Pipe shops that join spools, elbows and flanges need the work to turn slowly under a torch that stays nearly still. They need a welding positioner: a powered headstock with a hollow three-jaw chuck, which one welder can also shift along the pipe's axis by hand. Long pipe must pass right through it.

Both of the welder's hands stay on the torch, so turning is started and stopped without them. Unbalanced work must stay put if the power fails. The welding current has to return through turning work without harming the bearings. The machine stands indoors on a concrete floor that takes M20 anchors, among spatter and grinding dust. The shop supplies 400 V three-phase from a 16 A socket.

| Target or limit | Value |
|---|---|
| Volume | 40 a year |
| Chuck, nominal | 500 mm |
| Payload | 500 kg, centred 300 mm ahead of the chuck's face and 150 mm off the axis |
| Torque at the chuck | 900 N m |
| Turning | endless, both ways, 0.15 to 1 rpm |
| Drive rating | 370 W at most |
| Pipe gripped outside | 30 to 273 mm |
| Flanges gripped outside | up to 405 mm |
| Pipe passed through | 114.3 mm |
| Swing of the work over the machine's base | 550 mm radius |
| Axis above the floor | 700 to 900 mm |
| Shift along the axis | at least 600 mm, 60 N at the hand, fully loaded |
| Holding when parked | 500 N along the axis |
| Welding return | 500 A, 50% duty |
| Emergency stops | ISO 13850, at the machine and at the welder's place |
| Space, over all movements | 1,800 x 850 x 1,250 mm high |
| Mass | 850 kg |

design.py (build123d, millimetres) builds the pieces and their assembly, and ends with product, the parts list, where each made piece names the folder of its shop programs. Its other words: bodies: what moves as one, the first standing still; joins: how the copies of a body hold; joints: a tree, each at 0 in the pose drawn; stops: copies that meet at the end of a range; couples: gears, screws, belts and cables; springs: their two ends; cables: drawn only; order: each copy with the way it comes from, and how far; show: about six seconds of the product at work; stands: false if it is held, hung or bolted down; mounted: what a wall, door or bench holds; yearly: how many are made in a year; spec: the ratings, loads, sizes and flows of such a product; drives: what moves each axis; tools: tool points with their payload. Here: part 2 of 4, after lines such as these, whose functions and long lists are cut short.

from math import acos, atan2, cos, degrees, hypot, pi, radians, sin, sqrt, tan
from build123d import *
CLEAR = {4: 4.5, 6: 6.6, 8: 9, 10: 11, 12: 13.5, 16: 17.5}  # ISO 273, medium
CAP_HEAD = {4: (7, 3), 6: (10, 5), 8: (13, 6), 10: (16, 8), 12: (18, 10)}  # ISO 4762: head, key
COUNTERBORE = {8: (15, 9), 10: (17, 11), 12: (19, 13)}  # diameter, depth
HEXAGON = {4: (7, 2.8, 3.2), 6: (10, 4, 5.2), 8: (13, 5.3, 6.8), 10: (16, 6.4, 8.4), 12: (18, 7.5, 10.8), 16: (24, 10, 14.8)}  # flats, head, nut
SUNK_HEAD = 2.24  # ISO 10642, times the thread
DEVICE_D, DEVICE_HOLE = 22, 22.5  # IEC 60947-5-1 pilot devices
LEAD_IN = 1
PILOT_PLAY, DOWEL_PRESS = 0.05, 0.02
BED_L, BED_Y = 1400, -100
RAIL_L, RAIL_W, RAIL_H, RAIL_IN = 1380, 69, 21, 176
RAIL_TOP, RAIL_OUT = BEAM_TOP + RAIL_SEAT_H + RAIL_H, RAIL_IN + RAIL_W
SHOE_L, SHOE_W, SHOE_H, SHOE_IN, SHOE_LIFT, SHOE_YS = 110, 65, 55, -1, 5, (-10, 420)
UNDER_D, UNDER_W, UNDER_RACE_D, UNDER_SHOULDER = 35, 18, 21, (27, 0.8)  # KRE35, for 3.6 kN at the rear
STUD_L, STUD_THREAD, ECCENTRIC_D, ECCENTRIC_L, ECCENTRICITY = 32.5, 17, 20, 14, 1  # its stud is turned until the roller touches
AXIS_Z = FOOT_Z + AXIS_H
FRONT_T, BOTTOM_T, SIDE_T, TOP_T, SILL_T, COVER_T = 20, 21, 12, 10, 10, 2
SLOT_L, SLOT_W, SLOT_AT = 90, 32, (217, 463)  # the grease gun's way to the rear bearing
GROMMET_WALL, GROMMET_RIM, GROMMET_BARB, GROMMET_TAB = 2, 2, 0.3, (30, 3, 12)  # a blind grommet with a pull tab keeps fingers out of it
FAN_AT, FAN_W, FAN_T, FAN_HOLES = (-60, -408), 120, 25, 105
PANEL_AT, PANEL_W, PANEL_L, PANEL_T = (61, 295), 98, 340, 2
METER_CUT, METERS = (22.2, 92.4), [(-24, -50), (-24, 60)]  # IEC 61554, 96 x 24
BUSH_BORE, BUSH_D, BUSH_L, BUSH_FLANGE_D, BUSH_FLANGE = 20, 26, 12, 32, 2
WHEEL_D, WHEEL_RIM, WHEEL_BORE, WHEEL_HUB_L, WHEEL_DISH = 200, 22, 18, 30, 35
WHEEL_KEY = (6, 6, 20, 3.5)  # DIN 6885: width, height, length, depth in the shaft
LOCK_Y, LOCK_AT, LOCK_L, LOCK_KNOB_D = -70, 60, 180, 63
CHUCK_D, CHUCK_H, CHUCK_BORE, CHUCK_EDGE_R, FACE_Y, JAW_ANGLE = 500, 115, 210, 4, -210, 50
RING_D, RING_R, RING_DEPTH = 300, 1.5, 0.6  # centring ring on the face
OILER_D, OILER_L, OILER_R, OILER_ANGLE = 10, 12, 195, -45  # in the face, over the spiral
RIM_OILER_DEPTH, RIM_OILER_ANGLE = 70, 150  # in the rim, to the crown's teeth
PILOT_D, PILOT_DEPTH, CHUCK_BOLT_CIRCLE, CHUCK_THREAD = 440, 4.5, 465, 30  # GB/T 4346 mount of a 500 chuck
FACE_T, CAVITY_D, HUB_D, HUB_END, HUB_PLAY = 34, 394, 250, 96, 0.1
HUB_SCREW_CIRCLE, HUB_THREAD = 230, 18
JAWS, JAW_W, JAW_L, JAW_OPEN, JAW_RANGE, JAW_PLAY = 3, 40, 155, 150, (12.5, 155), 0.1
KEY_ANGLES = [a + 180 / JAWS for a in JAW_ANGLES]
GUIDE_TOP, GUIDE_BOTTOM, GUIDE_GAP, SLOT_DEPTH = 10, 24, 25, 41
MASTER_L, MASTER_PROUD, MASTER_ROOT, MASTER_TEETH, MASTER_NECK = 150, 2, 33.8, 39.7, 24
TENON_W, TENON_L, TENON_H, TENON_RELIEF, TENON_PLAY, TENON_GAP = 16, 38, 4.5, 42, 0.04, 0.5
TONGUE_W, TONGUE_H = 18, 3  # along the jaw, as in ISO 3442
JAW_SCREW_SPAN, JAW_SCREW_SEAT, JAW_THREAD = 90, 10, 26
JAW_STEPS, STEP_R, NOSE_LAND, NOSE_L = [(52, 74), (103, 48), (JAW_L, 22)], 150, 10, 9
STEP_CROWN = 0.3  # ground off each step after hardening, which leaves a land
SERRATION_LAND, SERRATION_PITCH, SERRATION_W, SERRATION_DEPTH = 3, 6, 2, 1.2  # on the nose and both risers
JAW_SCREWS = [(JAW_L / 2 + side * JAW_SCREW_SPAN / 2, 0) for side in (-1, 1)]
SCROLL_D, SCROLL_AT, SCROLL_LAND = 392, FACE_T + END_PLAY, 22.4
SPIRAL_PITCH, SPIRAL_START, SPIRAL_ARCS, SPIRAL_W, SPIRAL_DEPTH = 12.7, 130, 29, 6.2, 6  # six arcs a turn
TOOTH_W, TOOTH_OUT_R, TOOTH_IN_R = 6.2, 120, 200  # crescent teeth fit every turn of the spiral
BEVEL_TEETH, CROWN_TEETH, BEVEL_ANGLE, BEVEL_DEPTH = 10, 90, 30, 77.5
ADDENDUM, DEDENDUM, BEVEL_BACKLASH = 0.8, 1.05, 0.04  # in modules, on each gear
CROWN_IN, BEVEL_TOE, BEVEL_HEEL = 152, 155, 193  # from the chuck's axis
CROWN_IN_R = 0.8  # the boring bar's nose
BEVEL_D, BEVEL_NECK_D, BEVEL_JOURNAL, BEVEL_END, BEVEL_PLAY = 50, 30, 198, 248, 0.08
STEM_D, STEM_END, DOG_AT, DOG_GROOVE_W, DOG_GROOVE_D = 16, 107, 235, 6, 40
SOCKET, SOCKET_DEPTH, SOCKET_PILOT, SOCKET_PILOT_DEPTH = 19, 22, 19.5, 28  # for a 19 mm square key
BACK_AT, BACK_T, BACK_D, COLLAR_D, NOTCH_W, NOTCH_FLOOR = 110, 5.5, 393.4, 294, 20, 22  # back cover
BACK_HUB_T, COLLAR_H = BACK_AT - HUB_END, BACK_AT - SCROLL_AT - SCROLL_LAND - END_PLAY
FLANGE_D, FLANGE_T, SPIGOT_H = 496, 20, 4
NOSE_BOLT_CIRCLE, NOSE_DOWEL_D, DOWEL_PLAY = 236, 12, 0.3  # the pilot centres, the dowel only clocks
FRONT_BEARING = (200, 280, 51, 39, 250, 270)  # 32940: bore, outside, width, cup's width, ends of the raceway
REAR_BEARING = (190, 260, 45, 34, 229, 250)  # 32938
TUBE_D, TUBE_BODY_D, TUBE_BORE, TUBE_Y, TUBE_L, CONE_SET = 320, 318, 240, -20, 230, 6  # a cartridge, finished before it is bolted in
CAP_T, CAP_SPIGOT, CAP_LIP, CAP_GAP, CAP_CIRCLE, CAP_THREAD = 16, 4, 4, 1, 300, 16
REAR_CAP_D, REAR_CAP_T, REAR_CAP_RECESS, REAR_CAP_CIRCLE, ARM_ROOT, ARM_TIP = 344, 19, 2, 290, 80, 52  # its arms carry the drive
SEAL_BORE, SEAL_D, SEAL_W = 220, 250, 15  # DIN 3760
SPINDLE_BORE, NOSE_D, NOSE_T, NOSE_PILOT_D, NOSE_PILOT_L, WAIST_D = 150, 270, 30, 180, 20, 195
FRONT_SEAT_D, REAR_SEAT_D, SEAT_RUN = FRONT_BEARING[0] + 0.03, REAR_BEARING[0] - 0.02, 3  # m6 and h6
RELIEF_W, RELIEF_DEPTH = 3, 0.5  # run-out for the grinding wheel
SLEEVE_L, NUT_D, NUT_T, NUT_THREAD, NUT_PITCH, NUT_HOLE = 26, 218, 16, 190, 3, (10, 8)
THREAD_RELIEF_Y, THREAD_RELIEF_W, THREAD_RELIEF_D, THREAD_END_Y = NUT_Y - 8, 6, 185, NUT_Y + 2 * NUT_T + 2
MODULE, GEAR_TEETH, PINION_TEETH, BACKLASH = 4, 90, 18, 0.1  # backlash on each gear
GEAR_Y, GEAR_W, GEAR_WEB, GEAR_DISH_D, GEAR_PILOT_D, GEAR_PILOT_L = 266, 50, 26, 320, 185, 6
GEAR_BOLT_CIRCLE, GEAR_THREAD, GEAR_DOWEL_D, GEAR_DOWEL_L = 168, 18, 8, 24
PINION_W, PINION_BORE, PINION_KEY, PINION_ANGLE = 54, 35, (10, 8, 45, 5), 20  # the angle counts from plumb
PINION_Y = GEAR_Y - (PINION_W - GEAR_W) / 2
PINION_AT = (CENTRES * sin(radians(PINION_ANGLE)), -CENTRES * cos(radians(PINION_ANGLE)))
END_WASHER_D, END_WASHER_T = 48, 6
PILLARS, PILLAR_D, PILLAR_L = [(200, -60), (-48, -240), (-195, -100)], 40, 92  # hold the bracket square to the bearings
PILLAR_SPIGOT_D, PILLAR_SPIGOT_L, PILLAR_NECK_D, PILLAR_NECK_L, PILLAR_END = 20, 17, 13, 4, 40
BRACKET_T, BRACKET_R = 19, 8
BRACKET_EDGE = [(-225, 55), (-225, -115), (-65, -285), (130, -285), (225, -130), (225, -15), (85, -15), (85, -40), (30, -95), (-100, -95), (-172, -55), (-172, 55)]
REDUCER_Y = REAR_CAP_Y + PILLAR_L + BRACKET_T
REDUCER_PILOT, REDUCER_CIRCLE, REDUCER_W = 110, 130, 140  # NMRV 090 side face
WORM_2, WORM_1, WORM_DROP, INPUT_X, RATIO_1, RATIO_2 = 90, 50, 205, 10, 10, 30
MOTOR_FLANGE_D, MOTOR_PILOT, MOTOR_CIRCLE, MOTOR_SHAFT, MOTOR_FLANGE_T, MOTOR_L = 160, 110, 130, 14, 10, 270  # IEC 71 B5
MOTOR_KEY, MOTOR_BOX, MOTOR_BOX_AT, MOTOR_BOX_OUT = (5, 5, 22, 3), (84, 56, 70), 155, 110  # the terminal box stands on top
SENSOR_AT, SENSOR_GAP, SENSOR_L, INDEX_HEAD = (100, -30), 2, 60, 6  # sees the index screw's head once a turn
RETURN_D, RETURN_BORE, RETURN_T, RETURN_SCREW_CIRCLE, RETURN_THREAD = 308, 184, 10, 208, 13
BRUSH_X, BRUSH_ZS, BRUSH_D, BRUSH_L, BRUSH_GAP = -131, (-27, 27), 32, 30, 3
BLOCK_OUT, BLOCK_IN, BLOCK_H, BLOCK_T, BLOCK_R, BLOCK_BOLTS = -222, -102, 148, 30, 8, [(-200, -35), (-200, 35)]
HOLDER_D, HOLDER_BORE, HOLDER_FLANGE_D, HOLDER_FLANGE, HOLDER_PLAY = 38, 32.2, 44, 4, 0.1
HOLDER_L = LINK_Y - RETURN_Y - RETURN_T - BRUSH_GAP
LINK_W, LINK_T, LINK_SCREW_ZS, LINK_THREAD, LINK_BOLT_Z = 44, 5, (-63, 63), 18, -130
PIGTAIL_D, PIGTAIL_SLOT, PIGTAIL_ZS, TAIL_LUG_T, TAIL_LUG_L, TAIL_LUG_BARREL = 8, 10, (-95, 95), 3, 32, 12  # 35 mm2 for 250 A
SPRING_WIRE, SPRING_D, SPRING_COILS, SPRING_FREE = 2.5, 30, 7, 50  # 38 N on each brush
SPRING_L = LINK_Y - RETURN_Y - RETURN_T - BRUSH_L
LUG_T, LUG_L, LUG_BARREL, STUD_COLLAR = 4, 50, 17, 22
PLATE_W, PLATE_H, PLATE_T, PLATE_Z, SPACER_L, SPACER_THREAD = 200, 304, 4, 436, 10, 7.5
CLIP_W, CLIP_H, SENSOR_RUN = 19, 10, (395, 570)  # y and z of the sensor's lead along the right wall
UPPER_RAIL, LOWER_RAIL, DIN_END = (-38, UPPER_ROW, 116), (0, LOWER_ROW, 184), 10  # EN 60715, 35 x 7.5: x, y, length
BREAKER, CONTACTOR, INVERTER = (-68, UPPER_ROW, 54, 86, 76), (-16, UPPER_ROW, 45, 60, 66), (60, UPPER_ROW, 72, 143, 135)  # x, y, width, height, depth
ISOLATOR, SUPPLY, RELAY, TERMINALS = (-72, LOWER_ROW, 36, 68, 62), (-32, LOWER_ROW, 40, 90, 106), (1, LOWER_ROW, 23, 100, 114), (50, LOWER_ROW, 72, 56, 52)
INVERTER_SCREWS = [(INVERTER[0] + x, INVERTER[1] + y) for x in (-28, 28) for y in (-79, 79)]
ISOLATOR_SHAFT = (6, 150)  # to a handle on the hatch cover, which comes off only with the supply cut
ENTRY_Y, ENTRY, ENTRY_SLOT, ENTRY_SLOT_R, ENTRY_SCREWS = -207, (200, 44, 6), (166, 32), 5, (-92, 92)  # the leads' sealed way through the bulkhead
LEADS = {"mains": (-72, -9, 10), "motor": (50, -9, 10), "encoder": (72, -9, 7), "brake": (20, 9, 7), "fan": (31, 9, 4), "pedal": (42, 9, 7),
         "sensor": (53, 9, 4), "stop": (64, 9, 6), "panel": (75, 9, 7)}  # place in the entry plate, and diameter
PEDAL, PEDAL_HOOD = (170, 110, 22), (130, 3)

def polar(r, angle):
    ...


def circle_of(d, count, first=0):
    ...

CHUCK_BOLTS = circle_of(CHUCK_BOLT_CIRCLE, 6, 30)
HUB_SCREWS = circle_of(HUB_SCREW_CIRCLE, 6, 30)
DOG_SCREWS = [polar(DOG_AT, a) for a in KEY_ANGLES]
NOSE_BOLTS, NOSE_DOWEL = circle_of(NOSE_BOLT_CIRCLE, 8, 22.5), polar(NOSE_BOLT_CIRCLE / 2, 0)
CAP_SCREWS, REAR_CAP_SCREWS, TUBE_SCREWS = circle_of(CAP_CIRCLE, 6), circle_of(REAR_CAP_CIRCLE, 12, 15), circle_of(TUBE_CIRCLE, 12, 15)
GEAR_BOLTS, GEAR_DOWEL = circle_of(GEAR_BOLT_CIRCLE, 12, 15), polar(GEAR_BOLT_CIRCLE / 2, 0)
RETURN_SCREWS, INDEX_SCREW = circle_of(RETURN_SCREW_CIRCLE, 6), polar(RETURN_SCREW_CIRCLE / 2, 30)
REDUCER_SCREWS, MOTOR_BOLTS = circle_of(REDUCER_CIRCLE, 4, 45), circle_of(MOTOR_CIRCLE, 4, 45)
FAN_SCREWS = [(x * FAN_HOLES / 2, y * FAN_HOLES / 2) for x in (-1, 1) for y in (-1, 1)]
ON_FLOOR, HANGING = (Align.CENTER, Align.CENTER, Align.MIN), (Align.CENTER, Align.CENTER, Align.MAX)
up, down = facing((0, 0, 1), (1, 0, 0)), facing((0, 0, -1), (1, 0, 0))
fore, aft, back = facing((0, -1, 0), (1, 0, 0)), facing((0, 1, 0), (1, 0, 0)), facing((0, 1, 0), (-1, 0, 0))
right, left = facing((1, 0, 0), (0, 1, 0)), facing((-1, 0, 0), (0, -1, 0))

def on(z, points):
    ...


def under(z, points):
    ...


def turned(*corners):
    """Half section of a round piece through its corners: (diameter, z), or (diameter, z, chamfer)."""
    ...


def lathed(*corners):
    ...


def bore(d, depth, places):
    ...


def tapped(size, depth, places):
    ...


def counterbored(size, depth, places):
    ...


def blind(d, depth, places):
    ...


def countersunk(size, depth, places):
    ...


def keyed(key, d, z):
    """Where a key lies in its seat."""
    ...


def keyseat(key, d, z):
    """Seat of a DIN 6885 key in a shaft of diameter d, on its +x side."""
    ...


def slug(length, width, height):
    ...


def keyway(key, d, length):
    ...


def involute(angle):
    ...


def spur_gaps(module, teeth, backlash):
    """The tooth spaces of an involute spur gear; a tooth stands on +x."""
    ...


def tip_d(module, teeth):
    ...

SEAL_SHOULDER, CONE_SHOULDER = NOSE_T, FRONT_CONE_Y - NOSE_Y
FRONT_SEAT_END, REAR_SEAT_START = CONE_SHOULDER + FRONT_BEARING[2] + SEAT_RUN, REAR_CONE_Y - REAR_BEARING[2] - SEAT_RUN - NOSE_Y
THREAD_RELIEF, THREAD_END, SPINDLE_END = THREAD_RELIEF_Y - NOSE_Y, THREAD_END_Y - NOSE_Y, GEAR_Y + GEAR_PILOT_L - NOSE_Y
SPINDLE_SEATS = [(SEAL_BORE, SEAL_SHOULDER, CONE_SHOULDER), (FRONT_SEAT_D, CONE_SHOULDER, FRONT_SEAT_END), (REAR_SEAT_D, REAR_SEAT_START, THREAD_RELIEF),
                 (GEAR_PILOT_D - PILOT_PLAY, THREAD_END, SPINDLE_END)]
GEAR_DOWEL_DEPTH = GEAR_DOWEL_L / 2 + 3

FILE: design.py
def make_spindle():
    pilot, tail, thread = NOSE_PILOT_D - PILOT_PLAY, GEAR_PILOT_D - PILOT_PLAY, THREAD_RELIEF + THREAD_RELIEF_W
    with BuildPart() as spindle:
        revolve(turned((SPINDLE_BORE, -NOSE_PILOT_L, 2), (pilot, -NOSE_PILOT_L, LEAD_IN), (pilot, 0), (NOSE_D, 0, LEAD_IN), (NOSE_D, SEAL_SHOULDER, LEAD_IN),
                       (SEAL_BORE, SEAL_SHOULDER), (SEAL_BORE, CONE_SHOULDER, 2), (FRONT_SEAT_D, CONE_SHOULDER), (FRONT_SEAT_D, FRONT_SEAT_END, LEAD_IN),
                       (WAIST_D, FRONT_SEAT_END), (WAIST_D, REAR_SEAT_START), (REAR_SEAT_D, REAR_SEAT_START), (REAR_SEAT_D, THREAD_RELIEF),
                       (THREAD_RELIEF_D, THREAD_RELIEF), (THREAD_RELIEF_D, thread), (NUT_THREAD, thread), (NUT_THREAD, THREAD_END, 2),
                       (tail, THREAD_END), (tail, SPINDLE_END, 0.5), (SPINDLE_BORE, SPINDLE_END, LEAD_IN)), Axis.Z)
        for d, shoulder, _ in SPINDLE_SEATS:
            floor = d - 2 * RELIEF_DEPTH
            revolve(turned((floor, shoulder), (d + 1, shoulder), (d + 1, shoulder + RELIEF_W), (floor, shoulder + RELIEF_W)), Axis.Z, mode=Mode.SUBTRACT)
        bore(12, NOSE_T, under(0, NOSE_BOLTS))
        bore(NOSE_DOWEL_D - DOWEL_PRESS, NOSE_T, under(0, [NOSE_DOWEL]))
        tapped(8, GEAR_THREAD, on(SPINDLE_END, GEAR_BOLTS))
        blind(GEAR_DOWEL_D - DOWEL_PRESS, GEAR_DOWEL_DEPTH, on(SPINDLE_END, [GEAR_DOWEL]))
    return spindle.part


def make_front_cap():
    """It stands on the tube's end; the seal goes in from the spigot's side, behind a spatter lip."""
    spigot, lip = FRONT_BEARING[1] - 2 * PILOT_PLAY, SEAL_BORE + 2 * CAP_GAP
    with BuildPart() as cap:
        revolve(turned((SEAL_D, -CAP_SPIGOT, LEAD_IN), (spigot, -CAP_SPIGOT, LEAD_IN), (spigot, 0), (TUBE_D, 0), (TUBE_D, CAP_T, LEAD_IN), (lip, CAP_T, 0.5),
                       (lip, CAP_T - CAP_LIP), (SEAL_D, CAP_T - CAP_LIP)), Axis.Z)
        bore(CLEAR[8], CAP_T, on(CAP_T, CAP_SCREWS))
    return cap.part


def rear_cap_outline():
    root, tip = REAR_CAP_CIRCLE / 2, ARM_TIP / 2
    with BuildSketch() as outline:
        Circle(REAR_CAP_D / 2)
        for x, y in PILLARS:
            with Locations(Rot(0, 0, degrees(atan2(y, x)))):
                Polygon((root, -ARM_ROOT / 2), (hypot(x, y), -tip), (hypot(x, y), tip), (root, ARM_ROOT / 2), align=None)
        with Locations(*PILLARS):
            Circle(tip)
    return outline.sketch


def make_rear_cap():
    """Its recess fits the tube's end, and is cut in one set-up with the pillars' seats."""
    top = [up(0, 0, REAR_CAP_T)]
    with BuildPart() as cap:
        extrude(rear_cap_outline(), REAR_CAP_T)
        bore(SEAL_BORE + 2 * CAP_GAP, REAR_CAP_T, top)
        bore(SEAL_D, REAR_CAP_RECESS + SEAL_W, top)
        chamfer(cap.edges().filter_by(GeomType.CIRCLE).filter_by(lambda edge: edge.radius == SEAL_D / 2).sort_by(Axis.Z)[-1], REAR_CAP_RECESS + 0.5)
        bore(TUBE_BODY_D, REAR_CAP_RECESS, top)
        bore(PILLAR_SPIGOT_D, REAR_CAP_T, on(REAR_CAP_T, PILLARS))
        counterbored(8, REAR_CAP_T, under(0, REAR_CAP_SCREWS))
    return cap.part


def make_seal_sleeve():
    inside = REAR_BEARING[0] + 0.05
    with BuildPart() as sleeve:
        revolve(turned((inside, 0, LEAD_IN), (SEAL_BORE, 0, 0.5), (SEAL_BORE, SLEEVE_L, 2), (inside, SLEEVE_L, 0.5)), Axis.Z)
    return sleeve.part


NUT_HOLES = [Rot(0, 0, a) * right(NUT_D / 2, 0, NUT_T / 2) for a in range(0, 360, 30)]  # for a tommy bar, through the inspection port


def make_spindle_nut():
    with BuildPart() as nut:
        revolve(turned((NUT_THREAD, 0), (NUT_D, 0, LEAD_IN), (NUT_D, NUT_T, LEAD_IN), (NUT_THREAD, NUT_T)), Axis.Z)
        blind(*NUT_HOLE, NUT_HOLES)
    return nut.part


def make_ring_gear():
    tip = tip_d(MODULE, GEAR_TEETH)
    with BuildPart() as gear:
        revolve(turned((GEAR_PILOT_D, 0, 0.5), (tip, 0, LEAD_IN), (tip, GEAR_W, LEAD_IN), (GEAR_DISH_D, GEAR_W, LEAD_IN), (GEAR_DISH_D, GEAR_WEB),
                       (SPINDLE_BORE, GEAR_WEB, LEAD_IN), (SPINDLE_BORE, GEAR_PILOT_L), (GEAR_PILOT_D, GEAR_PILOT_L)), Axis.Z)
        extrude(spur_gaps(MODULE, GEAR_TEETH, BACKLASH), GEAR_W, dir=(0, 0, 1), mode=Mode.SUBTRACT)
        bore(CLEAR[8], GEAR_WEB, on(GEAR_WEB, GEAR_BOLTS))
        bore(GEAR_DOWEL_D + DOWEL_PLAY, GEAR_WEB, on(GEAR_WEB, [GEAR_DOWEL]))
        tapped(6, RETURN_THREAD, on(GEAR_WEB, [*RETURN_SCREWS, INDEX_SCREW]))
    return gear.part


def make_return_ring():
    with BuildPart() as ring:
        revolve(turned((RETURN_BORE, 0, 0.5), (RETURN_D, 0, 0.5), (RETURN_D, RETURN_T, 0.5), (RETURN_BORE, RETURN_T, 0.5)), Axis.Z)
        countersunk(6, RETURN_T, on(RETURN_T, RETURN_SCREWS))
        bore(CLEAR[6], RETURN_T, on(RETURN_T, [INDEX_SCREW]))
    return ring.part


# ================================================================ drive and welding return
def make_drive_pinion():
    tip = tip_d(MODULE, PINION_TEETH)
    with BuildPart() as pinion:
        revolve(turned((PINION_BORE, 0, LEAD_IN), (tip, 0, LEAD_IN), (tip, PINION_W, LEAD_IN), (PINION_BORE, PINION_W, LEAD_IN)), Axis.Z)
        extrude(spur_gaps(MODULE, PINION_TEETH, BACKLASH), PINION_W, dir=(0, 0, 1), mode=Mode.SUBTRACT)
        keyway(PINION_KEY, PINION_BORE, PINION_W)
    return pinion.part


def make_end_washer():
    with BuildPart() as washer:
        with BuildSketch():
            Circle(END_WASHER_D / 2)
            Circle(CLEAR[12] / 2, mode=Mode.SUBTRACT)
        extrude(amount=END_WASHER_T)
    return washer.part


BRACKET_SCREWS = [(PINION_AT[0] + x, PINION_AT[1] + y) for x, y in REDUCER_SCREWS]


def bracket_outline():
    with BuildSketch() as outline:
        Polygon(*BRACKET_EDGE, align=None)
        fillet(outline.vertices(), BRACKET_R)
    return outline.sketch


def make_drive_bracket():
    with BuildPart() as bracket:
        extrude(bracket_outline(), BRACKET_T)
        bore(REDUCER_PILOT, BRACKET_T, on(BRACKET_T, [PINION_AT]))
        bore(PILLAR_SPIGOT_D, BRACKET_T, on(BRACKET_T, PILLARS))
        countersunk(10, BRACKET_T, on(BRACKET_T, BRACKET_SCREWS))
        bore(12, BRACKET_T, on(BRACKET_T, [SENSOR_AT, *BLOCK_BOLTS]))
    return bracket.part


PILLAR_SHOULDER = PILLAR_L / 2
PILLAR_NECK, PILLAR_TIP = (PILLAR_SHOULDER + PILLAR_SPIGOT_L, PILLAR_SHOULDER + PILLAR_SPIGOT_L + PILLAR_NECK_L), PILLAR_SHOULDER + PILLAR_END


def make_pillar():
    spigot = PILLAR_SPIGOT_D - PILOT_PLAY
    half = [(PILLAR_D, PILLAR_SHOULDER, 0.5), (spigot, PILLAR_SHOULDER), (spigot, PILLAR_NECK[0], LEAD_IN), (PILLAR_NECK_D, PILLAR_NECK[0]), (PILLAR_NECK_D, PILLAR_NECK[1]),
            (16, PILLAR_NECK[1]), (16, PILLAR_TIP, 1.5), (0, PILLAR_TIP)]
    with BuildPart() as pillar:
        revolve(turned(*[(d, -z, *edge) for d, z, *edge in reversed(half)], *half), Axis.Z)
    return pillar.part


HOLDERS, LINK_SCREWS = [(BRUSH_X, z) for z in BRUSH_ZS], [(BRUSH_X, z) for z in LINK_SCREW_ZS]


def make_brush_block():
    with BuildPart() as block:
        with BuildSketch():
            with Locations((BLOCK_OUT, 0)):
                RectangleRounded(BLOCK_IN - BLOCK_OUT, BLOCK_H, BLOCK_R, align=(Align.MIN, Align.CENTER))
        extrude(amount=BLOCK_T)
        bore(HOLDER_D, BLOCK_T, on(BLOCK_T, HOLDERS))
        bore(HOLDER_FLANGE_D + 1, HOLDER_FLANGE, on(BLOCK_T, HOLDERS))
        bore(CLEAR[12], BLOCK_T, on(BLOCK_T, BLOCK_BOLTS))
        tapped(6, LINK_THREAD, on(BLOCK_T, LINK_SCREWS))
    return block.part


def make_brush_holder():
    d = HOLDER_D - HOLDER_PLAY
    with BuildPart() as holder:
        revolve(turned((HOLDER_BORE, -HOLDER_L), (d, -HOLDER_L, LEAD_IN), (d, -HOLDER_FLANGE), (HOLDER_FLANGE_D, -HOLDER_FLANGE), (HOLDER_FLANGE_D, 0), (HOLDER_BORE, 0, 0.5)), Axis.Z)
    return holder.part


def make_brush_link():
    with BuildPart() as link:
        with BuildSketch():
            with Locations((0, LINK_BOLT_Z - LINK_W / 2)):
                RectangleRounded(LINK_W, PIGTAIL_ZS[1] - LINK_BOLT_Z + LINK_W, 6, align=(Align.CENTER, Align.MIN))
            with Locations(*[(LINK_W / 2, z) for z in BRUSH_ZS]):  # open, so that a brush comes out with its lug
                SlotOverall(LINK_W + PIGTAIL_SLOT, PIGTAIL_SLOT, mode=Mode.SUBTRACT)
            for d, heights in ((CLEAR[8], PIGTAIL_ZS), (CLEAR[6], LINK_SCREW_ZS), (CLEAR[12], [LINK_BOLT_Z])):
                with Locations(*[(0, z) for z in heights]):
                    Circle(d / 2, mode=Mode.SUBTRACT)
        extrude(amount=LINK_T)
    return link.part


def make_brush_spring():
    with BuildPart() as spring:
        Cylinder(SPRING_D / 2, SPRING_L, align=ON_FLOOR)
        bore(SPRING_D - 2 * SPRING_WIRE, SPRING_L, [up(0, 0, SPRING_L)])
    return spring.part


# ================================================================ chuck
# The chuck is bought with its master jaws; its flange and the tall top jaws for pipe are made.
def make_chuck_flange():
    spigot = PILOT_D - PILOT_PLAY  # g6 in the chuck's H7 recess
    with BuildPart() as flange:
        revolve(turned((NOSE_PILOT_D, -FLANGE_T, LEAD_IN), (FLANGE_D, -FLANGE_T, LEAD_IN), (FLANGE_D, 0), (spigot, 0), (spigot, SPIGOT_H, LEAD_IN), (NOSE_PILOT_D, SPIGOT_H, LEAD_IN)), Axis.Z)
        bore(CLEAR[16], FLANGE_T, on(0, CHUCK_BOLTS))
        counterbored(12, FLANGE_T + SPIGOT_H, on(SPIGOT_H, NOSE_BOLTS))
        bore(NOSE_DOWEL_D + DOWEL_PLAY, FLANGE_T + SPIGOT_H, on(SPIGOT_H, [NOSE_DOWEL]))
    return flange.part


OILERS = [Rot(0, 0, OILER_ANGLE) * up(OILER_R, 0, 0), Rot(0, 0, RIM_OILER_ANGLE) * right(CHUCK_D / 2, 0, -RIM_OILER_DEPTH)]


def make_oiler():
    with BuildPart() as oiler:
        revolve(turned((4, -OILER_L), (OILER_D, -OILER_L, 0.5), (OILER_D, -0.2), (6, -0.2), (4, -1.2), (0, -0.6), (0, -4), (4, -4)), Axis.Z)
    return oiler.part


def make_chuck_body():
    hub, recess = HUB_D - HUB_PLAY, PILOT_DEPTH - CHUCK_H
    with BuildPart() as body:
        revolve(turned((CHUCK_BORE, 0, 2), (CHUCK_D, 0), (CHUCK_D, -CHUCK_H, LEAD_IN), (PILOT_D, -CHUCK_H, LEAD_IN), (PILOT_D, recess), (CAVITY_D, recess), (CAVITY_D, -FACE_T),
                       (hub, -FACE_T), (hub, -HUB_END, LEAD_IN), (CHUCK_BORE, -HUB_END)), Axis.Z)
        fillet(body.faces().sort_by(Axis.Z)[-1].outer_wire().edges(), CHUCK_EDGE_R)
        with Locations((0, 0, RING_R - RING_DEPTH)):
            Torus(RING_D / 2, RING_R, mode=Mode.SUBTRACT)
        with BuildSketch(Plane.YZ) as slot:
            Rectangle(JAW_W, SLOT_DEPTH, align=(Align.CENTER, Align.MAX))
            with Locations((0, -GUIDE_TOP)), GridLocations(JAW_W, 0, 2, 1):
                Rectangle(JAW_W - GUIDE_GAP, GUIDE_BOTTOM - GUIDE_TOP, align=(Align.CENTER, Align.MAX), mode=Mode.SUBTRACT)
        cut = extrude(amount=CHUCK_D / 2, mode=Mode.PRIVATE)
        with PolarLocations(0, JAWS):
            add(cut, mode=Mode.SUBTRACT)
        keys = [Rot(0, 0, a) * right(CHUCK_D / 2, 0, -BEVEL_DEPTH) for a in KEY_ANGLES]
        bore(BEVEL_D, (CHUCK_D - CAVITY_D) / 2 + 5, keys)
        bore(STEM_D, (CHUCK_D - CHUCK_BORE) / 2 + 1, keys)
        bore(8, CHUCK_H - BEVEL_DEPTH, under(-CHUCK_H, DOG_SCREWS))
        bore(OILER_D, OILER_L, OILERS)
        for oiler, wall in zip(OILERS, (FACE_T, (CHUCK_D - CAVITY_D) / 2 + 1)):
            bore(OILER_D / 2, wall, [oiler])
        tapped(16, CHUCK_THREAD, under(-CHUCK_H, CHUCK_BOLTS))
        tapped(8, HUB_THREAD, under(-HUB_END, HUB_SCREWS))
    return body.part


def spiral(arc, part, offset=0):
    """A point on the scroll's rib: so far along that arc of 60 degrees, and offset outward from its middle line."""
    step = SPIRAL_PITCH / 6
    return Vector(polar(step, 60 * arc + 120)) + Vector(polar(SPIRAL_START + step * (arc + 0.5) + offset, 60 * (arc + part)))


def crown_height(r, modules):
    """Height on the scroll, at radius r, of what lies so many modules out from the pitch cone."""
    return SCROLL_AT - BEVEL_DEPTH + r * (BEVEL_TEETH - 2 * modules) / CROWN_TEETH


CROWN_GAP = pi / 4 + BEVEL_BACKLASH / 2  # half a tooth space, in modules
CROWN_ROOT_R = (CROWN_GAP - DEDENDUM * tan(radians(BEVEL_ANGLE))) / tan(radians(45 - BEVEL_ANGLE / 2))
CROWN_FLANK_FOOT = CROWN_ROOT_R * (1 - sin(radians(BEVEL_ANGLE))) - DEDENDUM


def crown_spot(r, modules, side):
    """A point on a flank of the crown's tooth space on +x."""
    return Vector(r, side * (CROWN_GAP + modules * tan(radians(BEVEL_ANGLE))) * 2 * r / CROWN_TEETH, crown_height(r, modules))


def crown_gap(r):
    foot, tip = ([crown_spot(r, h, side) for side in (-1, 1)] for h in (CROWN_FLANK_FOOT, ADDENDUM + 0.1))
    return Wire([Edge.make_three_point_arc(foot[0], crown_spot(r, -DEDENDUM, 0), foot[1]), *Wire.make_polygon([foot[1], tip[1], tip[0], foot[0]], close=False).edges()])


SCROLL_BACK = [(SCROLL_D, crown_height(SCROLL_D / 2, ADDENDUM)), (2 * CROWN_IN, crown_height(CROWN_IN, ADDENDUM)), (2 * CROWN_IN, -SCROLL_LAND), (HUB_D, -SCROLL_LAND, LEAD_IN)]


def make_scroll():
    half, last = SPIRAL_W / 2, SPIRAL_ARCS - 1
    with BuildPart() as scroll:
        section = turned((HUB_D, -SPIRAL_DEPTH), (SCROLL_D, -SPIRAL_DEPTH), *SCROLL_BACK)
        revolve(section.fillet_2d(CROWN_IN_R, [section.vertices().sort_by_distance((CROWN_IN, 0, -SCROLL_LAND))[0]]), Axis.Z)
        with BuildSketch():
            with BuildLine():
                for arc in range(SPIRAL_ARCS):
                    for offset in (-half, half):
                        ThreePointArc(*[spiral(arc, part, offset) for part in (0, 0.5, 1)])
                SagittaArc(spiral(0, 0, half), spiral(0, 0, -half), half)
                SagittaArc(spiral(last, 1, -half), spiral(last, 1, half), half)
            make_face()
        extrude(amount=-SPIRAL_DEPTH)
        gap = Solid.make_loft([crown_gap(CROWN_IN - 1), crown_gap(SCROLL_D / 2 + 1)], ruled=True)
        with PolarLocations(0, CROWN_TEETH):
            add(gap, mode=Mode.SUBTRACT)
    return scroll.part


def bevel_flanks(z):
    """Half of the bevel pinion's tooth space on +x, z from the cone's apex: three points of the root's round, and three of the involute flank."""
    module, angle = 2 * z / CROWN_TEETH, radians(BEVEL_ANGLE)
    pitch_r = module * BEVEL_TEETH / 2
    base = pitch_r * cos(angle)
    at_base = (pi / 2 + BEVEL_BACKLASH) / BEVEL_TEETH - involute(angle)
    flank = [Vector(*polar(r, degrees(at_base + involute(acos(min(base / r, 1))))), z) for r in (base, pitch_r, pitch_r + (ADDENDUM + 0.1) * module)]
    centre, radius = base / cos(at_base), base * tan(at_base)
    root = [Vector(centre, 0, z) + Vector(polar(radius, a)) for a in (180, 135)]
    return [*root, flank[0]], flank


def bevel_gap(z):
    root, flank = bevel_flanks(z)
    other = [Vector(p.X, -p.Y, z) for p in flank]
    return Wire([Edge.make_three_point_arc(other[0], root[0], flank[0]), Edge.make_three_point_arc(*flank),
                 Edge.make_three_point_arc(flank[2], (hypot(flank[2].X, flank[2].Y), 0, z), other[2]), Edge.make_three_point_arc(*other[::-1])])


def make_bevel_pinion():
    journal, stem, cone = BEVEL_D - BEVEL_PLAY, STEM_D - BEVEL_PLAY, 2 * (BEVEL_TEETH + 2 * ADDENDUM) / CROWN_TEETH
    neck, groove = stem - 2 * RELIEF_DEPTH, (DOG_AT - DOG_GROOVE_W / 2, DOG_AT + DOG_GROOVE_W / 2)
    with BuildPart() as pinion:
        revolve(turned((0, STEM_END), (stem, STEM_END, LEAD_IN), (stem, BEVEL_TOE - RELIEF_W), (neck, BEVEL_TOE - RELIEF_W), (neck, BEVEL_TOE),
                       (cone * BEVEL_TOE, BEVEL_TOE), (cone * BEVEL_HEEL, BEVEL_HEEL), (BEVEL_NECK_D, BEVEL_HEEL), (BEVEL_NECK_D, BEVEL_JOURNAL),
                       (journal, BEVEL_JOURNAL), (journal, groove[0]), (DOG_GROOVE_D, groove[0]), (DOG_GROOVE_D, groove[1]), (journal, groove[1]),
                       (journal, BEVEL_END, 1.5), (0, BEVEL_END)), Axis.Z)
        gap = Solid.make_loft([bevel_gap(BEVEL_TOE - 1), bevel_gap(BEVEL_HEEL + 1)], ruled=True)
        with PolarLocations(0, BEVEL_TEETH):
            add(gap, mode=Mode.SUBTRACT)
        bore(SOCKET_PILOT, SOCKET_PILOT_DEPTH, [up(0, 0, BEVEL_END)])
        with Locations((0, 0, BEVEL_END)):
            Box(SOCKET, SOCKET, SOCKET_DEPTH, align=HANGING, mode=Mode.SUBTRACT)
    return pinion.part


def make_back_cover():
    with BuildPart() as cover:
        revolve(turned((CHUCK_BORE, 0, LEAD_IN), (BACK_D, 0, 0.5), (BACK_D, BACK_T, LEAD_IN), (COLLAR_D, BACK_T), (COLLAR_D, COLLAR_H, LEAD_IN), (HUB_D, COLLAR_H, LEAD_IN),
                       (HUB_D, BACK_HUB_T), (CHUCK_BORE, BACK_HUB_T)), Axis.Z)
        with Locations((0, 0, NOTCH_FLOOR)), PolarLocations(COLLAR_D / 2, JAWS, KEY_ANGLES[0]):  # room for the pinions' stems
            Box(COLLAR_D - CHUCK_BORE, NOTCH_W, COLLAR_H, align=ON_FLOOR, mode=Mode.SUBTRACT)
        countersunk(8, BACK_HUB_T, under(0, HUB_SCREWS))
    return cover.part


MASTER_ENDS, MASTER_TOP = ((JAW_L - MASTER_L) / 2, (JAW_L + MASTER_L) / 2), MASTER_PROUD + TONGUE_H
TOOTH_SHIFT = SPIRAL_PITCH / (2 * pi)  # the spiral's lead sets the teeth off the jaw's middle


def jaw_teeth(number):
    """Where the teeth of that master jaw lie from its nose; each jaw is a third of a pitch on from the last."""
    first = SPIRAL_START + SPIRAL_PITCH * (0.5 + (number - 1) / JAWS) - JAW_OPEN
    return [x for k in range(20) if MASTER_ENDS[0] + 5 < (x := first + k * SPIRAL_PITCH) < MASTER_ENDS[1] - 3.5]


def master_jaw(number):
    width = JAW_W - JAW_PLAY
    with BuildPart() as jaw:
        with BuildSketch(Plane.YZ.offset(MASTER_ENDS[0])):
            with Locations((0, MASTER_PROUD)):
                Rectangle(width, MASTER_PROUD + MASTER_ROOT, align=(Align.CENTER, Align.MAX))
            with Locations((0, JAW_PLAY / 2 - GUIDE_TOP)), GridLocations(JAW_W, 0, 2, 1):
                Rectangle(JAW_W - MASTER_NECK, GUIDE_BOTTOM - GUIDE_TOP + JAW_PLAY, align=(Align.CENTER, Align.MAX), mode=Mode.SUBTRACT)
        extrude(amount=MASTER_L)
        with BuildSketch(mode=Mode.PRIVATE) as tooth:
            Rectangle(2 * SPIRAL_PITCH, width)
            with Locations((TOOTH_W / 2 - TOOTH_OUT_R, TOOTH_SHIFT)):
                Circle(TOOTH_OUT_R, mode=Mode.INTERSECT)
            with Locations((-TOOTH_W / 2 - TOOTH_IN_R, TOOTH_SHIFT)):
                Circle(TOOTH_IN_R, mode=Mode.SUBTRACT)
        with BuildSketch(Plane.XY.offset(-MASTER_TEETH)):
            with Locations(*[(x, 0) for x in jaw_teeth(number)]):
                add(tooth.sketch)
        extrude(amount=MASTER_TEETH - MASTER_ROOT)
        with Locations((JAW_L / 2, 0, MASTER_PROUD)):
            Box(MASTER_L, TONGUE_W - TENON_PLAY, TONGUE_H, align=ON_FLOOR)
        with Locations((JAW_L / 2, 0, MASTER_TOP)):
            Box(TENON_W, JAW_W, TONGUE_H + TENON_H + TENON_GAP, align=HANGING, mode=Mode.SUBTRACT)
        tapped(12, JAW_THREAD, on(MASTER_TOP, JAW_SCREWS))
    return jaw.part


def make_master_jaw_one():
    return master_jaw(1)


def make_master_jaw_two():
    return master_jaw(2)


def make_master_jaw_three():
    return master_jaw(3)


def serrations(floor, top):
    """The heights of the grooves' lower sides, on a gripping face; the first is the grinding wheel's run-out."""
    return range(floor, top - SERRATION_LAND, SERRATION_PITCH)


RISERS = [(end, floor, top) for (end, top), (_, floor) in zip(JAW_STEPS, JAW_STEPS[1:])]
NOSE_SERRATIONS = serrations(SERRATION_PITCH, JAW_STEPS[0][1])
TONGUE_GROOVE = TONGUE_H + TENON_GAP


def make_top_jaw():
    """Stepped, and reversible on its tenon for large pipe."""
    half, height = JAW_W / 2, JAW_STEPS[0][1]
    with BuildPart() as jaw:
        for end, step in JAW_STEPS:
            with BuildSketch():
                Polygon((0, -NOSE_LAND / 2), (NOSE_L, -half), (end, -half), (end, half), (NOSE_L, half), (0, NOSE_LAND / 2), align=None)
                with Locations((end + STEP_CROWN - STEP_R, 0)):
                    Circle(STEP_R, mode=Mode.INTERSECT)
            extrude(amount=step)
        with Locations((JAW_L / 2, 0)):
            Box(JAW_L, TONGUE_W, TONGUE_GROOVE, align=ON_FLOOR, mode=Mode.SUBTRACT)
            Box(TENON_RELIEF, JAW_W, TONGUE_GROOVE, align=ON_FLOOR, mode=Mode.SUBTRACT)
        with Locations((JAW_L / 2, 0, -TENON_H)):
            Box(TENON_W - TENON_PLAY, TENON_L, TENON_H + TONGUE_GROOVE, align=ON_FLOOR)
        with Locations(*[(0, 0, z) for z in NOSE_SERRATIONS]):
            Box(2 * SERRATION_DEPTH, JAW_W, SERRATION_W, align=ON_FLOOR, mode=Mode.SUBTRACT)
        for end, floor, top in RISERS:
            with Locations(*[(end - STEP_R, 0, z) for z in serrations(floor, top)]):
                add(ring(2 * (STEP_R - SERRATION_DEPTH), 2 * STEP_R + 1, SERRATION_W), mode=Mode.SUBTRACT)
        bore(CLEAR[12], height, on(height, JAW_SCREWS))
        bore(COUNTERBORE[12][0], height - JAW_SCREW_SEAT, on(height, JAW_SCREWS))
    return jaw.part


# ================================================================ bought: fasteners
def prism(flats, low, high, mode=Mode.ADD):
    """A hexagon from low to high."""
    extrude(Face(Wire.make_polygon([(*p, low) for p in circle_of(flats / cos(pi / 6), 6)])), high - low, mode=mode)


def cap_screw(size, length):
    head, key = CAP_HEAD[size]
    with BuildPart() as screw:
        revolve(turned((0, -length), (size, -length, 0.5), (size, 0), (head, 0), (head, size, size / 10), (0, size)), Axis.Z)
        prism(key, size * 0.45, size, Mode.SUBTRACT)
    return screw.part


def sunk_screw(size, length):
    head = SUNK_HEAD * size
    with BuildPart() as screw:
        revolve(turned((0, -length), (size, -length, 0.5), (size, (size - head) / 2), (head, 0), (0, 0)), Axis.Z)
        prism(CAP_HEAD[size][1] * 0.8, -size * 0.4, 0, Mode.SUBTRACT)
    return screw.part


def button_screw(size, length):
    head, high = 1.75 * size, 0.55 * size
    with BuildPart() as screw:
        revolve(turned((0, -length), (size, -length, 0.5), (size, 0), (head, 0), (head, high * 0.15), (head * 0.8, high * 0.7), (head * 0.5, high), (0, high)), Axis.Z)
        prism(CAP_HEAD[size][1] * 0.8, high * 0.3, high, Mode.SUBTRACT)
    return screw.part


def set_screw(size, length, tip_d, tip):
    """With a dog point, or a brass tip."""
    with BuildPart() as screw:
        revolve(turned((0, 0), (size, 0), (size, tip - length, 0.5), (tip_d, tip - length), (tip_d, -length), (0, -length)), Axis.Z)
        prism(size / 2, -size / 2, 0, Mode.SUBTRACT)
    return screw.part


def hex_bolt(size, length):
    with BuildPart() as bolt:
        revolve(turned((0, -length), (size, -length, 0.6), (size, 0), (0, 0)), Axis.Z)
        prism(HEXAGON[size][0], 0, HEXAGON[size][1])
    return bolt.part


def hex_nut(size, thin=False):
    high = size / 2 if thin else HEXAGON[size][2]
    with BuildPart() as nut:
        prism(HEXAGON[size][0], 0, high)
        bore(size, high, [up(0, 0, high)])
    return nut.part

def lock_nut(size):
    flats, _, high = HEXAGON[size]
    with BuildPart() as nut:
        add(hex_nut(size))
        revolve(turned((size, high), (0.94 * flats, high), (0.8 * flats, high + 1.8), (size, high + 1.8)), Axis.Z)
    return nut.part


def ring(inside, outside, high):
    return lathed((inside, 0), (outside, 0), (outside, high), (inside, high))


def dowel(d, length):
    return lathed((0, 0), (d, 0, d / 10), (d, length, d / 10), (0, length))


def parallel_key(key):
    return slug(key[2], key[0], key[1])


def make_spacer():
    with BuildPart() as spacer:
        prism(10, 0, SPACER_L)
        Cylinder(3, 8, align=HANGING)
        bore(6, SPACER_THREAD, [up(0, 0, SPACER_L)])
    return spacer.part


def make_lifting_eye():
    with BuildPart() as eye:  # DIN 580 M20
        revolve(turned((0, -30), (20, -30, 1), (20, 0), (40, 0), (40, 8), (26, 15), (0, 15)), Axis.Z)
        with Locations(fore(0, 0, 35)):
            Torus(28, 8)
    return eye.part


def make_blind_grommet():
    with BuildPart() as grommet:
        for grow, low, high in ((GROMMET_RIM, 0, 1), (0, -SIDE_T, 0), (GROMMET_BARB, -SIDE_T - 2 * GROMMET_WALL, -SIDE_T)):
            with BuildSketch(Plane.XY.offset(low)):
                SlotOverall(SLOT_L + 2 * grow, SLOT_W + 2 * grow)
            extrude(amount=high - low)
        chamfer(grommet.edges().group_by(Axis.Z)[0], 2 * GROMMET_BARB)
        with BuildSketch(Plane.XY.offset(-SIDE_T - GROMMET_WALL)):
            SlotOverall(SLOT_L - 2 * GROMMET_WALL, SLOT_W - 2 * GROMMET_WALL)
        extrude(amount=SIDE_T + GROMMET_WALL + 1, mode=Mode.SUBTRACT)
        length, thick, proud = GROMMET_TAB
        with BuildSketch(Plane.XZ.offset(-thick / 2)) as tab:
            with Locations((0, proud)):
                Rectangle(length, proud + SIDE_T + GROMMET_WALL, align=(Align.CENTER, Align.MAX))
            fillet(tab.vertices().group_by(Axis.Y)[-1], 6)
        extrude(amount=thick)
    return grommet.part


def make_grease_nipple():
    with BuildPart() as nipple:  # DIN 71412 A, M8 x 1
        revolve(turned((2, -6), (8, -6), (8, 0), (5, 3), (4.5, 6), (6.5, 8), (4, 11), (2, 11)), Axis.Z)
        prism(9, 0, 3)
        bore(2, 17, [up(0, 0, 11)])
    return nipple.part


# ================================================================ bought: bearings and hand parts
def bearing_cone(sizes):
    inside, _, width, cup, small, large = sizes
    return lathed((inside, 0, 2), (inside + 32, 0), (inside + 32, 9), (large - 0.1, width - cup), (small + (large - small) * 4 / cup - 0.1, width - 4),
                  (inside + 14, width - 2), (inside + 14, width), (inside, width, 1))


def bearing_cup(sizes):
    _, outside, width, cup, small, large = sizes
    return lathed((large, width - cup), (outside, width - cup, 0.5), (outside, width, 2), (small, width))


def make_shaft_seal():
    return lathed((SEAL_D, 0), (SEAL_D, SEAL_W), (SEAL_BORE + 3, SEAL_W), (SEAL_BORE, 4), (SEAL_BORE + 4, 2), (SEAL_BORE + 8, 2),
                  (SEAL_BORE + 8, SEAL_W - 3), (SEAL_D - 5, SEAL_W - 3), (SEAL_D - 5, 0))


def tyre(inside, outside, low, high):
    return lathed((inside + 0.06, low), (outside, low, 0.6), (outside, high, 0.6), (inside + 0.06, high))


def make_roller_stud():
    shoulder, thick = UNDER_SHOULDER
    with BuildPart() as stud:
        revolve(turned((0, -STUD_L), (16, -STUD_L, 0.8), (16, 0), (shoulder, 0), (shoulder, thick), (UNDER_RACE_D, thick), (UNDER_RACE_D, thick + UNDER_W),
                       (shoulder, thick + UNDER_W), (shoulder, 2 * thick + UNDER_W), (0, 2 * thick + UNDER_W)), Axis.Z)
        with Locations((ECCENTRICITY, 0)):
            Cylinder(ECCENTRIC_D / 2 - 0.02, ECCENTRIC_L, align=HANGING)
        prism(8, -STUD_L, 6 - STUD_L, Mode.SUBTRACT)
    return stud.part


def make_bush():
    return lathed((BUSH_BORE, -BUSH_L), (BUSH_D + 0.04, -BUSH_L, 0.5), (BUSH_D + 0.04, 0), (BUSH_FLANGE_D, 0), (BUSH_FLANGE_D, BUSH_FLANGE), (BUSH_BORE, BUSH_FLANGE, 0.5))


def make_handwheel():
    rim = (WHEEL_D - WHEEL_RIM) / 2
    with BuildPart() as wheel:
        with BuildSketch(Plane.XZ):
            Polygon((0, 0), (20, 0), (20, 8), (rim, WHEEL_DISH - 6), (rim, WHEEL_DISH), (20, 16), (20, WHEEL_HUB_L), (0, WHEEL_HUB_L), align=None)
            with Locations((rim, WHEEL_DISH)):
                RectangleRounded(WHEEL_RIM, WHEEL_RIM - 2, 7)
        revolve(axis=Axis.Z)
        bore(46, WHEEL_DISH + 5, on(WHEEL_DISH + 5, circle_of(rim + 14, 3, 60)))
        with Locations((*polar(rim, -120), WHEEL_DISH + 6)):
            add(lathed((0, 0), (7, 0), (7, 6), (15, 6), (15, 10), (12, 16), (22, 44), (22, 54), (14, 64), (0, 66)))
        bore(WHEEL_BORE, WHEEL_HUB_L, [up(0, 0, WHEEL_HUB_L)])
        keyway(WHEEL_KEY, WHEEL_BORE, WHEEL_HUB_L)
    return wheel.part


def make_lock_knob():
    with BuildPart() as knob:  # DIN 6336 star grip on a stud with a thrust point
        revolve(turned((0, -LOCK_L), (7, -LOCK_L), (7, 3 - LOCK_L), (10, 3 - LOCK_L), (10, 0), (26, 0), (28, 10), (LOCK_KNOB_D, 12), (LOCK_KNOB_D, 28, 3), (0, 28)), Axis.Z)
        with PolarLocations(LOCK_KNOB_D / 2 + 4, 7):
            Cylinder(9, 28, align=ON_FLOOR, mode=Mode.SUBTRACT)
    return knob.part


# ================================================================ bought: gearmotor; the reducer's origin is its output at the mounting face
WORM_SHAFT, INPUT_SHAFT = up(WORM_2, REDUCER_W / 2, -WORM_DROP), right(INPUT_X, REDUCER_W / 2 - WORM_1, -WORM_DROP)
OUTPUT_END = PINION_Y + 1 - REDUCER_Y
OUTPUT_KEY_AT = OUTPUT_END + PINION_W / 2 - 0.5


def make_reducer_case():
    with BuildPart() as case:
        with Locations(aft(0, 0, 0)):
            add(lathed((0, -4), (REDUCER_PILOT - PILOT_PLAY, -4, 0.5), (REDUCER_PILOT - PILOT_PLAY, 0), (160, 0), (160, 20), (190, 24),
                       (190, REDUCER_W - 24), (160, REDUCER_W - 20), (160, REDUCER_W - 4), (0, REDUCER_W - 4)))
        with Locations((0, REDUCER_W / 2, 0)):
            with Locations(*[(x, 0, z) for x in (-83, 83) for z in (-83, 83)]):  # feet
                Box(40, 100, 40)
            Box(170, 60, 170)
        with Locations(WORM_SHAFT):
            add(lathed((0, 40), (70, 40), (70, 88), (84, 92), (84, WORM_DROP + 100, 3), (0, WORM_DROP + 100)))
            with Locations((0, -12, 0)):
                Box(116, 140, 88)
        with Locations(INPUT_SHAFT):
            add(lathed((0, 0), (MOTOR_FLANGE_D, 0), (MOTOR_FLANGE_D, MOTOR_FLANGE_T), (90, MOTOR_FLANGE_T), (66, 26), (0, 26)))
            add(lathed((0, 0), (MOTOR_PILOT + 0.05, 0), (MOTOR_PILOT + 0.05, 4), (30.06, 4), (30.06, 44), (26, 44), (26, 112), (20.06, 112), (20.06, 131), (0, 131)), mode=Mode.SUBTRACT)
        with Locations(WORM_SHAFT):
            add(lathed((0, -37), (25.06, -37), (25.06, -14), (86, -14), (86, 14), (25.06, 14), (25.06, WORM_DROP - 50), (40, WORM_DROP - 50), (40, WORM_DROP + 50), (25.06, WORM_DROP + 50),
                       (25.06, WORM_DROP + 91), (0, WORM_DROP + 91)), mode=Mode.SUBTRACT)
        with Locations(aft(0, 0, 0)):
            add(lathed((0, -4), (50.06, -4), (50.06, 36), (170, 36), (170, REDUCER_W - 36), (50.06, REDUCER_W - 36), (50.06, REDUCER_W), (0, REDUCER_W)), mode=Mode.SUBTRACT)
        bore(10, 18, [fore(x, 0, z) for x, z in REDUCER_SCREWS])
        bore(8, MOTOR_FLANGE_T, [INPUT_SHAFT * at for at in under(0, MOTOR_BOLTS)])
    return case.part


def make_reducer_output():
    shoulder, middle = OUTPUT_END + PINION_W - 1, REDUCER_W / 2
    with BuildPart() as shaft:
        revolve(turned((0, OUTPUT_END), (PINION_BORE, OUTPUT_END, LEAD_IN), (PINION_BORE, shoulder), (50, shoulder), (50, 36.1), (70, 36.1), (70, middle - 15), (150, middle - 15, 3),
                       (150, middle + 15, 3), (70, middle + 15), (70, REDUCER_W - 36.1), (50, REDUCER_W - 36.1), (50, REDUCER_W - 4), (0, REDUCER_W - 4)), Axis.Z)
        keyseat(PINION_KEY, PINION_BORE, OUTPUT_KEY_AT)
        bore(12, 28, [down(0, 0, OUTPUT_END)])
    return shaft.part


def make_reducer_worm():
    return lathed((0, -36), (25, -36), (25, -13.9), (40, -13.9), (40, -11), (78, -11, 2), (78, 11, 2), (40, 11), (40, 13.9), (25, 13.9), (25, WORM_DROP - 35), (29, WORM_DROP - 35),
                  (29, WORM_DROP + 35), (25, WORM_DROP + 35), (25, WORM_DROP + 90), (0, WORM_DROP + 90))


def make_reducer_input():
    with BuildPart() as worm:
        revolve(turned((MOTOR_SHAFT, 4), (30, 4), (30, 43.9), (21, 43.9), (21, 111.9), (20, 111.9), (20, 130), (0, 130), (0, 32), (MOTOR_SHAFT, 32)), Axis.Z)
        keyway(MOTOR_KEY, MOTOR_SHAFT, 32)
    return worm.part


def make_motor_stator():
    with BuildPart() as motor:
        revolve(turned((0, 3.5), (MOTOR_PILOT, 3.5, 0.5), (MOTOR_PILOT, 0), (MOTOR_FLANGE_D, 0), (MOTOR_FLANGE_D, -MOTOR_FLANGE_T), (92, -MOTOR_FLANGE_T), (92, -42), (120, -46), (120, -170),
                       (138, -170), (138, -MOTOR_L, 12), (0, -MOTOR_L)), Axis.Z)
        with Locations((0, 0, -54)), PolarLocations(61, 20, 9):  # fins
            Box(15, 3, 116, align=HANGING)
        with Locations((0, MOTOR_BOX_OUT, -MOTOR_BOX_AT)):
            Box(*MOTOR_BOX, align=(Align.CENTER, Align.MAX, Align.CENTER))
        revolve(turned((0, 3.5), (15.06, 3.5), (15.06, -36), (80, -36), (80, -64), (60, -64), (60, -134), (80, -134), (80, -158), (15.06, -158), (15.06, -180), (88, -180), (88, -188),
                       (15.06, -188), (15.06, -210), (126, -210), (126, -230), (15.06, -230), (15.06, -256), (0, -256)), Axis.Z, mode=Mode.SUBTRACT)  # rotor, brake disc, fan and encoder's bore
        bore(10, MOTOR_FLANGE_T, on(0, MOTOR_BOLTS))
    return motor.part


def make_motor_rotor():
    with BuildPart() as rotor:
        revolve(turned((0, 30), (MOTOR_SHAFT, 30, 0.5), (MOTOR_SHAFT, 0), (15, 0), (15, -64), (59.4, -64), (59.4, -134), (15, -134), (15, -180.2), (84, -180.2), (84, -187.8), (15, -187.8),
                       (15, -213), (118, -213), (118, -227), (15, -227), (15, -254), (0, -254)), Axis.Z)
        with Locations(keyed(MOTOR_KEY, MOTOR_SHAFT, 16)):
            add(parallel_key(MOTOR_KEY))
    return rotor.part


# ================================================================ bought: electrics
def din_unit(sizes):
    """A unit that clips over the flanges of the rail; z = 0 is the mounting plate."""
    *_, width, height, depth = sizes
    with BuildPart() as unit:
        with BuildSketch(Plane.YZ):
            Polygon((-height / 2, 4), (height / 2, 4), (height / 2, depth - 16), (22, depth - 16), (22, depth), (-22, depth), (-22, depth - 16), (-height / 2, depth - 16), align=None)
            with Locations((0, 7)):
                Rectangle(35, 1, mode=Mode.SUBTRACT)
            Rectangle(33.6, 14, mode=Mode.SUBTRACT)
        extrude(amount=width / 2, both=True)
    return unit.part


def din_rail(length):
    with BuildPart() as rail:
        with BuildSketch(Plane.YZ):
            with Locations((0, 7)):
                Rectangle(35, 1)
            Rectangle(27, 7.5, align=(Align.CENTER, Align.MIN))
            with Locations((0, 1)):
                Rectangle(25, 7, align=(Align.CENTER, Align.MIN), mode=Mode.SUBTRACT)
        extrude(amount=length / 2, both=True)
        bore(CLEAR[4], 1, on(1, [(side * (length / 2 - DIN_END), 0) for side in (-1, 1)]))
    return rail.part


def make_inverter():
    middle_x, middle_y, width, height, depth = INVERTER
    with BuildPart() as inverter:
        Box(width, height + 28, 3, align=ON_FLOOR)
        Box(width, height, depth, align=ON_FLOOR)
        with Locations((0, 0, 6)), GridLocations(8, 0, 8, 1):  # heat sink
            Box(5, height, 36, align=ON_FLOOR, mode=Mode.SUBTRACT)
        with Locations((0, 30, depth)):
            Box(56, 60, 4, align=ON_FLOOR)
        bore(CLEAR[4], 3, on(3, [(x - middle_x, y - middle_y) for x, y in INVERTER_SCREWS]))
    return inverter.part


DEVICE_DEPTH, METER_DEPTH, HANDLE_DEPTH = 36, 44, 16


def pilot_device(*front):
    return lathed((0, -DEVICE_DEPTH), (DEVICE_D, -DEVICE_DEPTH), (DEVICE_D, 0), (28, 0), (28, 3, 1), *front)


def make_direction_switch():
    with BuildPart() as switch:
        add(pilot_device((20, 3), (20, 6), (0, 6)))
        Box(20, 5, 12, align=ON_FLOOR)
    return switch.part


def make_meter():
    with BuildPart() as meter:
        Box(24, 96, 3, align=ON_FLOOR)
        Box(METER_CUT[0] - 0.4, METER_CUT[1] - 0.4, METER_DEPTH, align=HANGING)
        with BuildSketch(Plane.YZ):  # a snap arm at each end
            end = METER_CUT[1] / 2
            with BuildSketch(mode=Mode.PRIVATE) as barb:
                Polygon((end - 0.2, -PANEL_T), (end - 0.2, -PANEL_T - 5), (end + 0.6, -PANEL_T - 0.5), (end + 0.6, -PANEL_T), align=None)
            add([barb.sketch, mirror(barb.sketch, Plane.YZ, mode=Mode.PRIVATE)])
        extrude(amount=5, both=True)
        with GridLocations(0, METER_CUT[1] - 5, 1, 2):
            Box(METER_CUT[0], 1.6, 24, align=HANGING, mode=Mode.SUBTRACT)
        with GridLocations(0, METER_CUT[1] - 1, 1, 2):
            Box(METER_CUT[0], 2.4, 0.5, align=HANGING, mode=Mode.SUBTRACT)
        with Locations((0, 0, 3)):
            Box(16, 76, 0.6, align=HANGING, mode=Mode.SUBTRACT)
    return meter.part


def make_isolator():
    d, length = ISOLATOR_SHAFT
    with BuildPart() as isolator:
        add(din_unit(ISOLATOR))
        with Locations((0, 0, ISOLATOR[-1])):
            Cylinder(d / 2, length - ISOLATOR[-1], align=ON_FLOOR)
    return isolator.part


def make_isolator_handle():
    with BuildPart() as handle:
        revolve(turned((0, -HANDLE_DEPTH), (DEVICE_D, -HANDLE_DEPTH), (DEVICE_D, 0), (50, 0), (50, 12, 2), (0, 12)), Axis.Z)
        Box(46, 10, 30, align=ON_FLOOR)
        bore(ISOLATOR_SHAFT[0] + 0.5, HANDLE_DEPTH, [down(0, 0, -HANDLE_DEPTH)])
    return handle.part


def make_entry_plate():
    length, width, thick = ENTRY
    with BuildPart() as plate:
        with BuildSketch():
            RectangleRounded(length, width, 4)
            for x, y, d in LEADS.values():
                with Locations((x, y)):
                    Circle(d / 2, mode=Mode.SUBTRACT)
        extrude(amount=thick)
        bore(CLEAR[4], thick, on(thick, [(x, 0) for x in ENTRY_SCREWS]))
    return plate.part


def gland(size, cable):
    with BuildPart() as piece:
        revolve(turned((cable, -SILL_T), (size, -SILL_T), (size, 0), (size + 4, 0), (size + 4, 26, 4), (cable, 26)), Axis.Z)
        for low, high in ((0, 4), (8, 20)):
            prism(size + 4.5, low, high)
        bore(cable, 26, [up(0, 0, 26)])
    return piece.part


def make_return_stud():
    with BuildPart() as stud:
        revolve(turned((0, -STUD_COLLAR - 18), (12, -STUD_COLLAR - 18), (12, -STUD_COLLAR), (22, -STUD_COLLAR), (22, -14), (24, -14), (24, 0), (30, 0), (30, 16), (12, 16), (12, 42), (0, 42)), Axis.Z)
        prism(32, 0, 10)
    return stud.part


def cable_lug(hole, thick, length, barrel):
    """Its palm lies on z = 0, and its barrel points along +y."""
    with BuildPart() as lug:
        with BuildSketch():
            with Locations((0, length / 4 - hole / 2)):
                SlotOverall(length / 2 + hole, 1.8 * hole, rotation=90)
        extrude(amount=thick)
        with Locations(aft(0, length, barrel / 2)):
            Cylinder(barrel / 2, length * 0.6, align=HANGING)
        bore(hole, thick, [up(0, 0, thick)])
    return lug.part


def make_cable_clip():
    with BuildPart() as clip:
        Box(CLIP_W, CLIP_W, 2, align=ON_FLOOR)
        with BuildSketch(Plane.YZ):
            Rectangle(10, CLIP_H, align=(Align.CENTER, Align.MIN))
            with Locations((0, CLIP_H)):
                Circle(5)
                Circle(3.5, mode=Mode.SUBTRACT)
        extrude(amount=4, both=True)
    return clip.part


def make_fan():
    with BuildPart() as fan:
        with BuildSketch():
            RectangleRounded(FAN_W, FAN_W, 6)
            Circle(FAN_W / 2 - 3, mode=Mode.SUBTRACT)
            Circle(22)
        extrude(amount=FAN_T)
        with PolarLocations(40, 4):
            Box(38, 5, 3, align=ON_FLOOR)
        with Locations((0, 0, 14)), PolarLocations(36, 7):
            Box(38, 24, 1.5, rotation=(35, 0, 0))
        bore(CLEAR[4], FAN_T, on(FAN_T, FAN_SCREWS))
    return fan.part


def make_foot_switch():
    """Two treadles under a hood, which carries a stop button."""
    (width, depth, base), (height, wall) = PEDAL, PEDAL_HOOD
    with BuildPart() as pedal:
        with BuildSketch():
            RectangleRounded(width, depth, 10)
        extrude(amount=height)
        with Locations((0, depth / 2 - 10, base)):
            Box(width - 2 * wall, depth, height - base - wall, align=(Align.CENTER, Align.MAX, Align.MIN), mode=Mode.SUBTRACT)
        with BuildSketch(Plane.YZ):
            Polygon((-45, base), (40, base), (40, base + 22), (-45, base + 6), align=None)
        treadle = extrude(amount=34, both=True, mode=Mode.PRIVATE)
        with GridLocations(82, 0, 2, 1):
            add(treadle)
        bore(DEVICE_HOLE, wall, [up(0, 0, height)])
    return pedal.part


# ================================================================ places
HOUSE = up(0, 0, AXIS_Z)
SIDES = [up(0, BED_Y, 0) * Rot(0, 0, turn) for turn in (0, 180)]
RAILS = [side * Pos(RAIL_IN, 0, RAIL_TOP) for side in SIDES]
SHOES = [up(0, y, RAIL_TOP) * Rot(0, 0, turn) * Pos(RAIL_IN, 0, 0) for turn in (0, 180) for y in SHOE_YS]
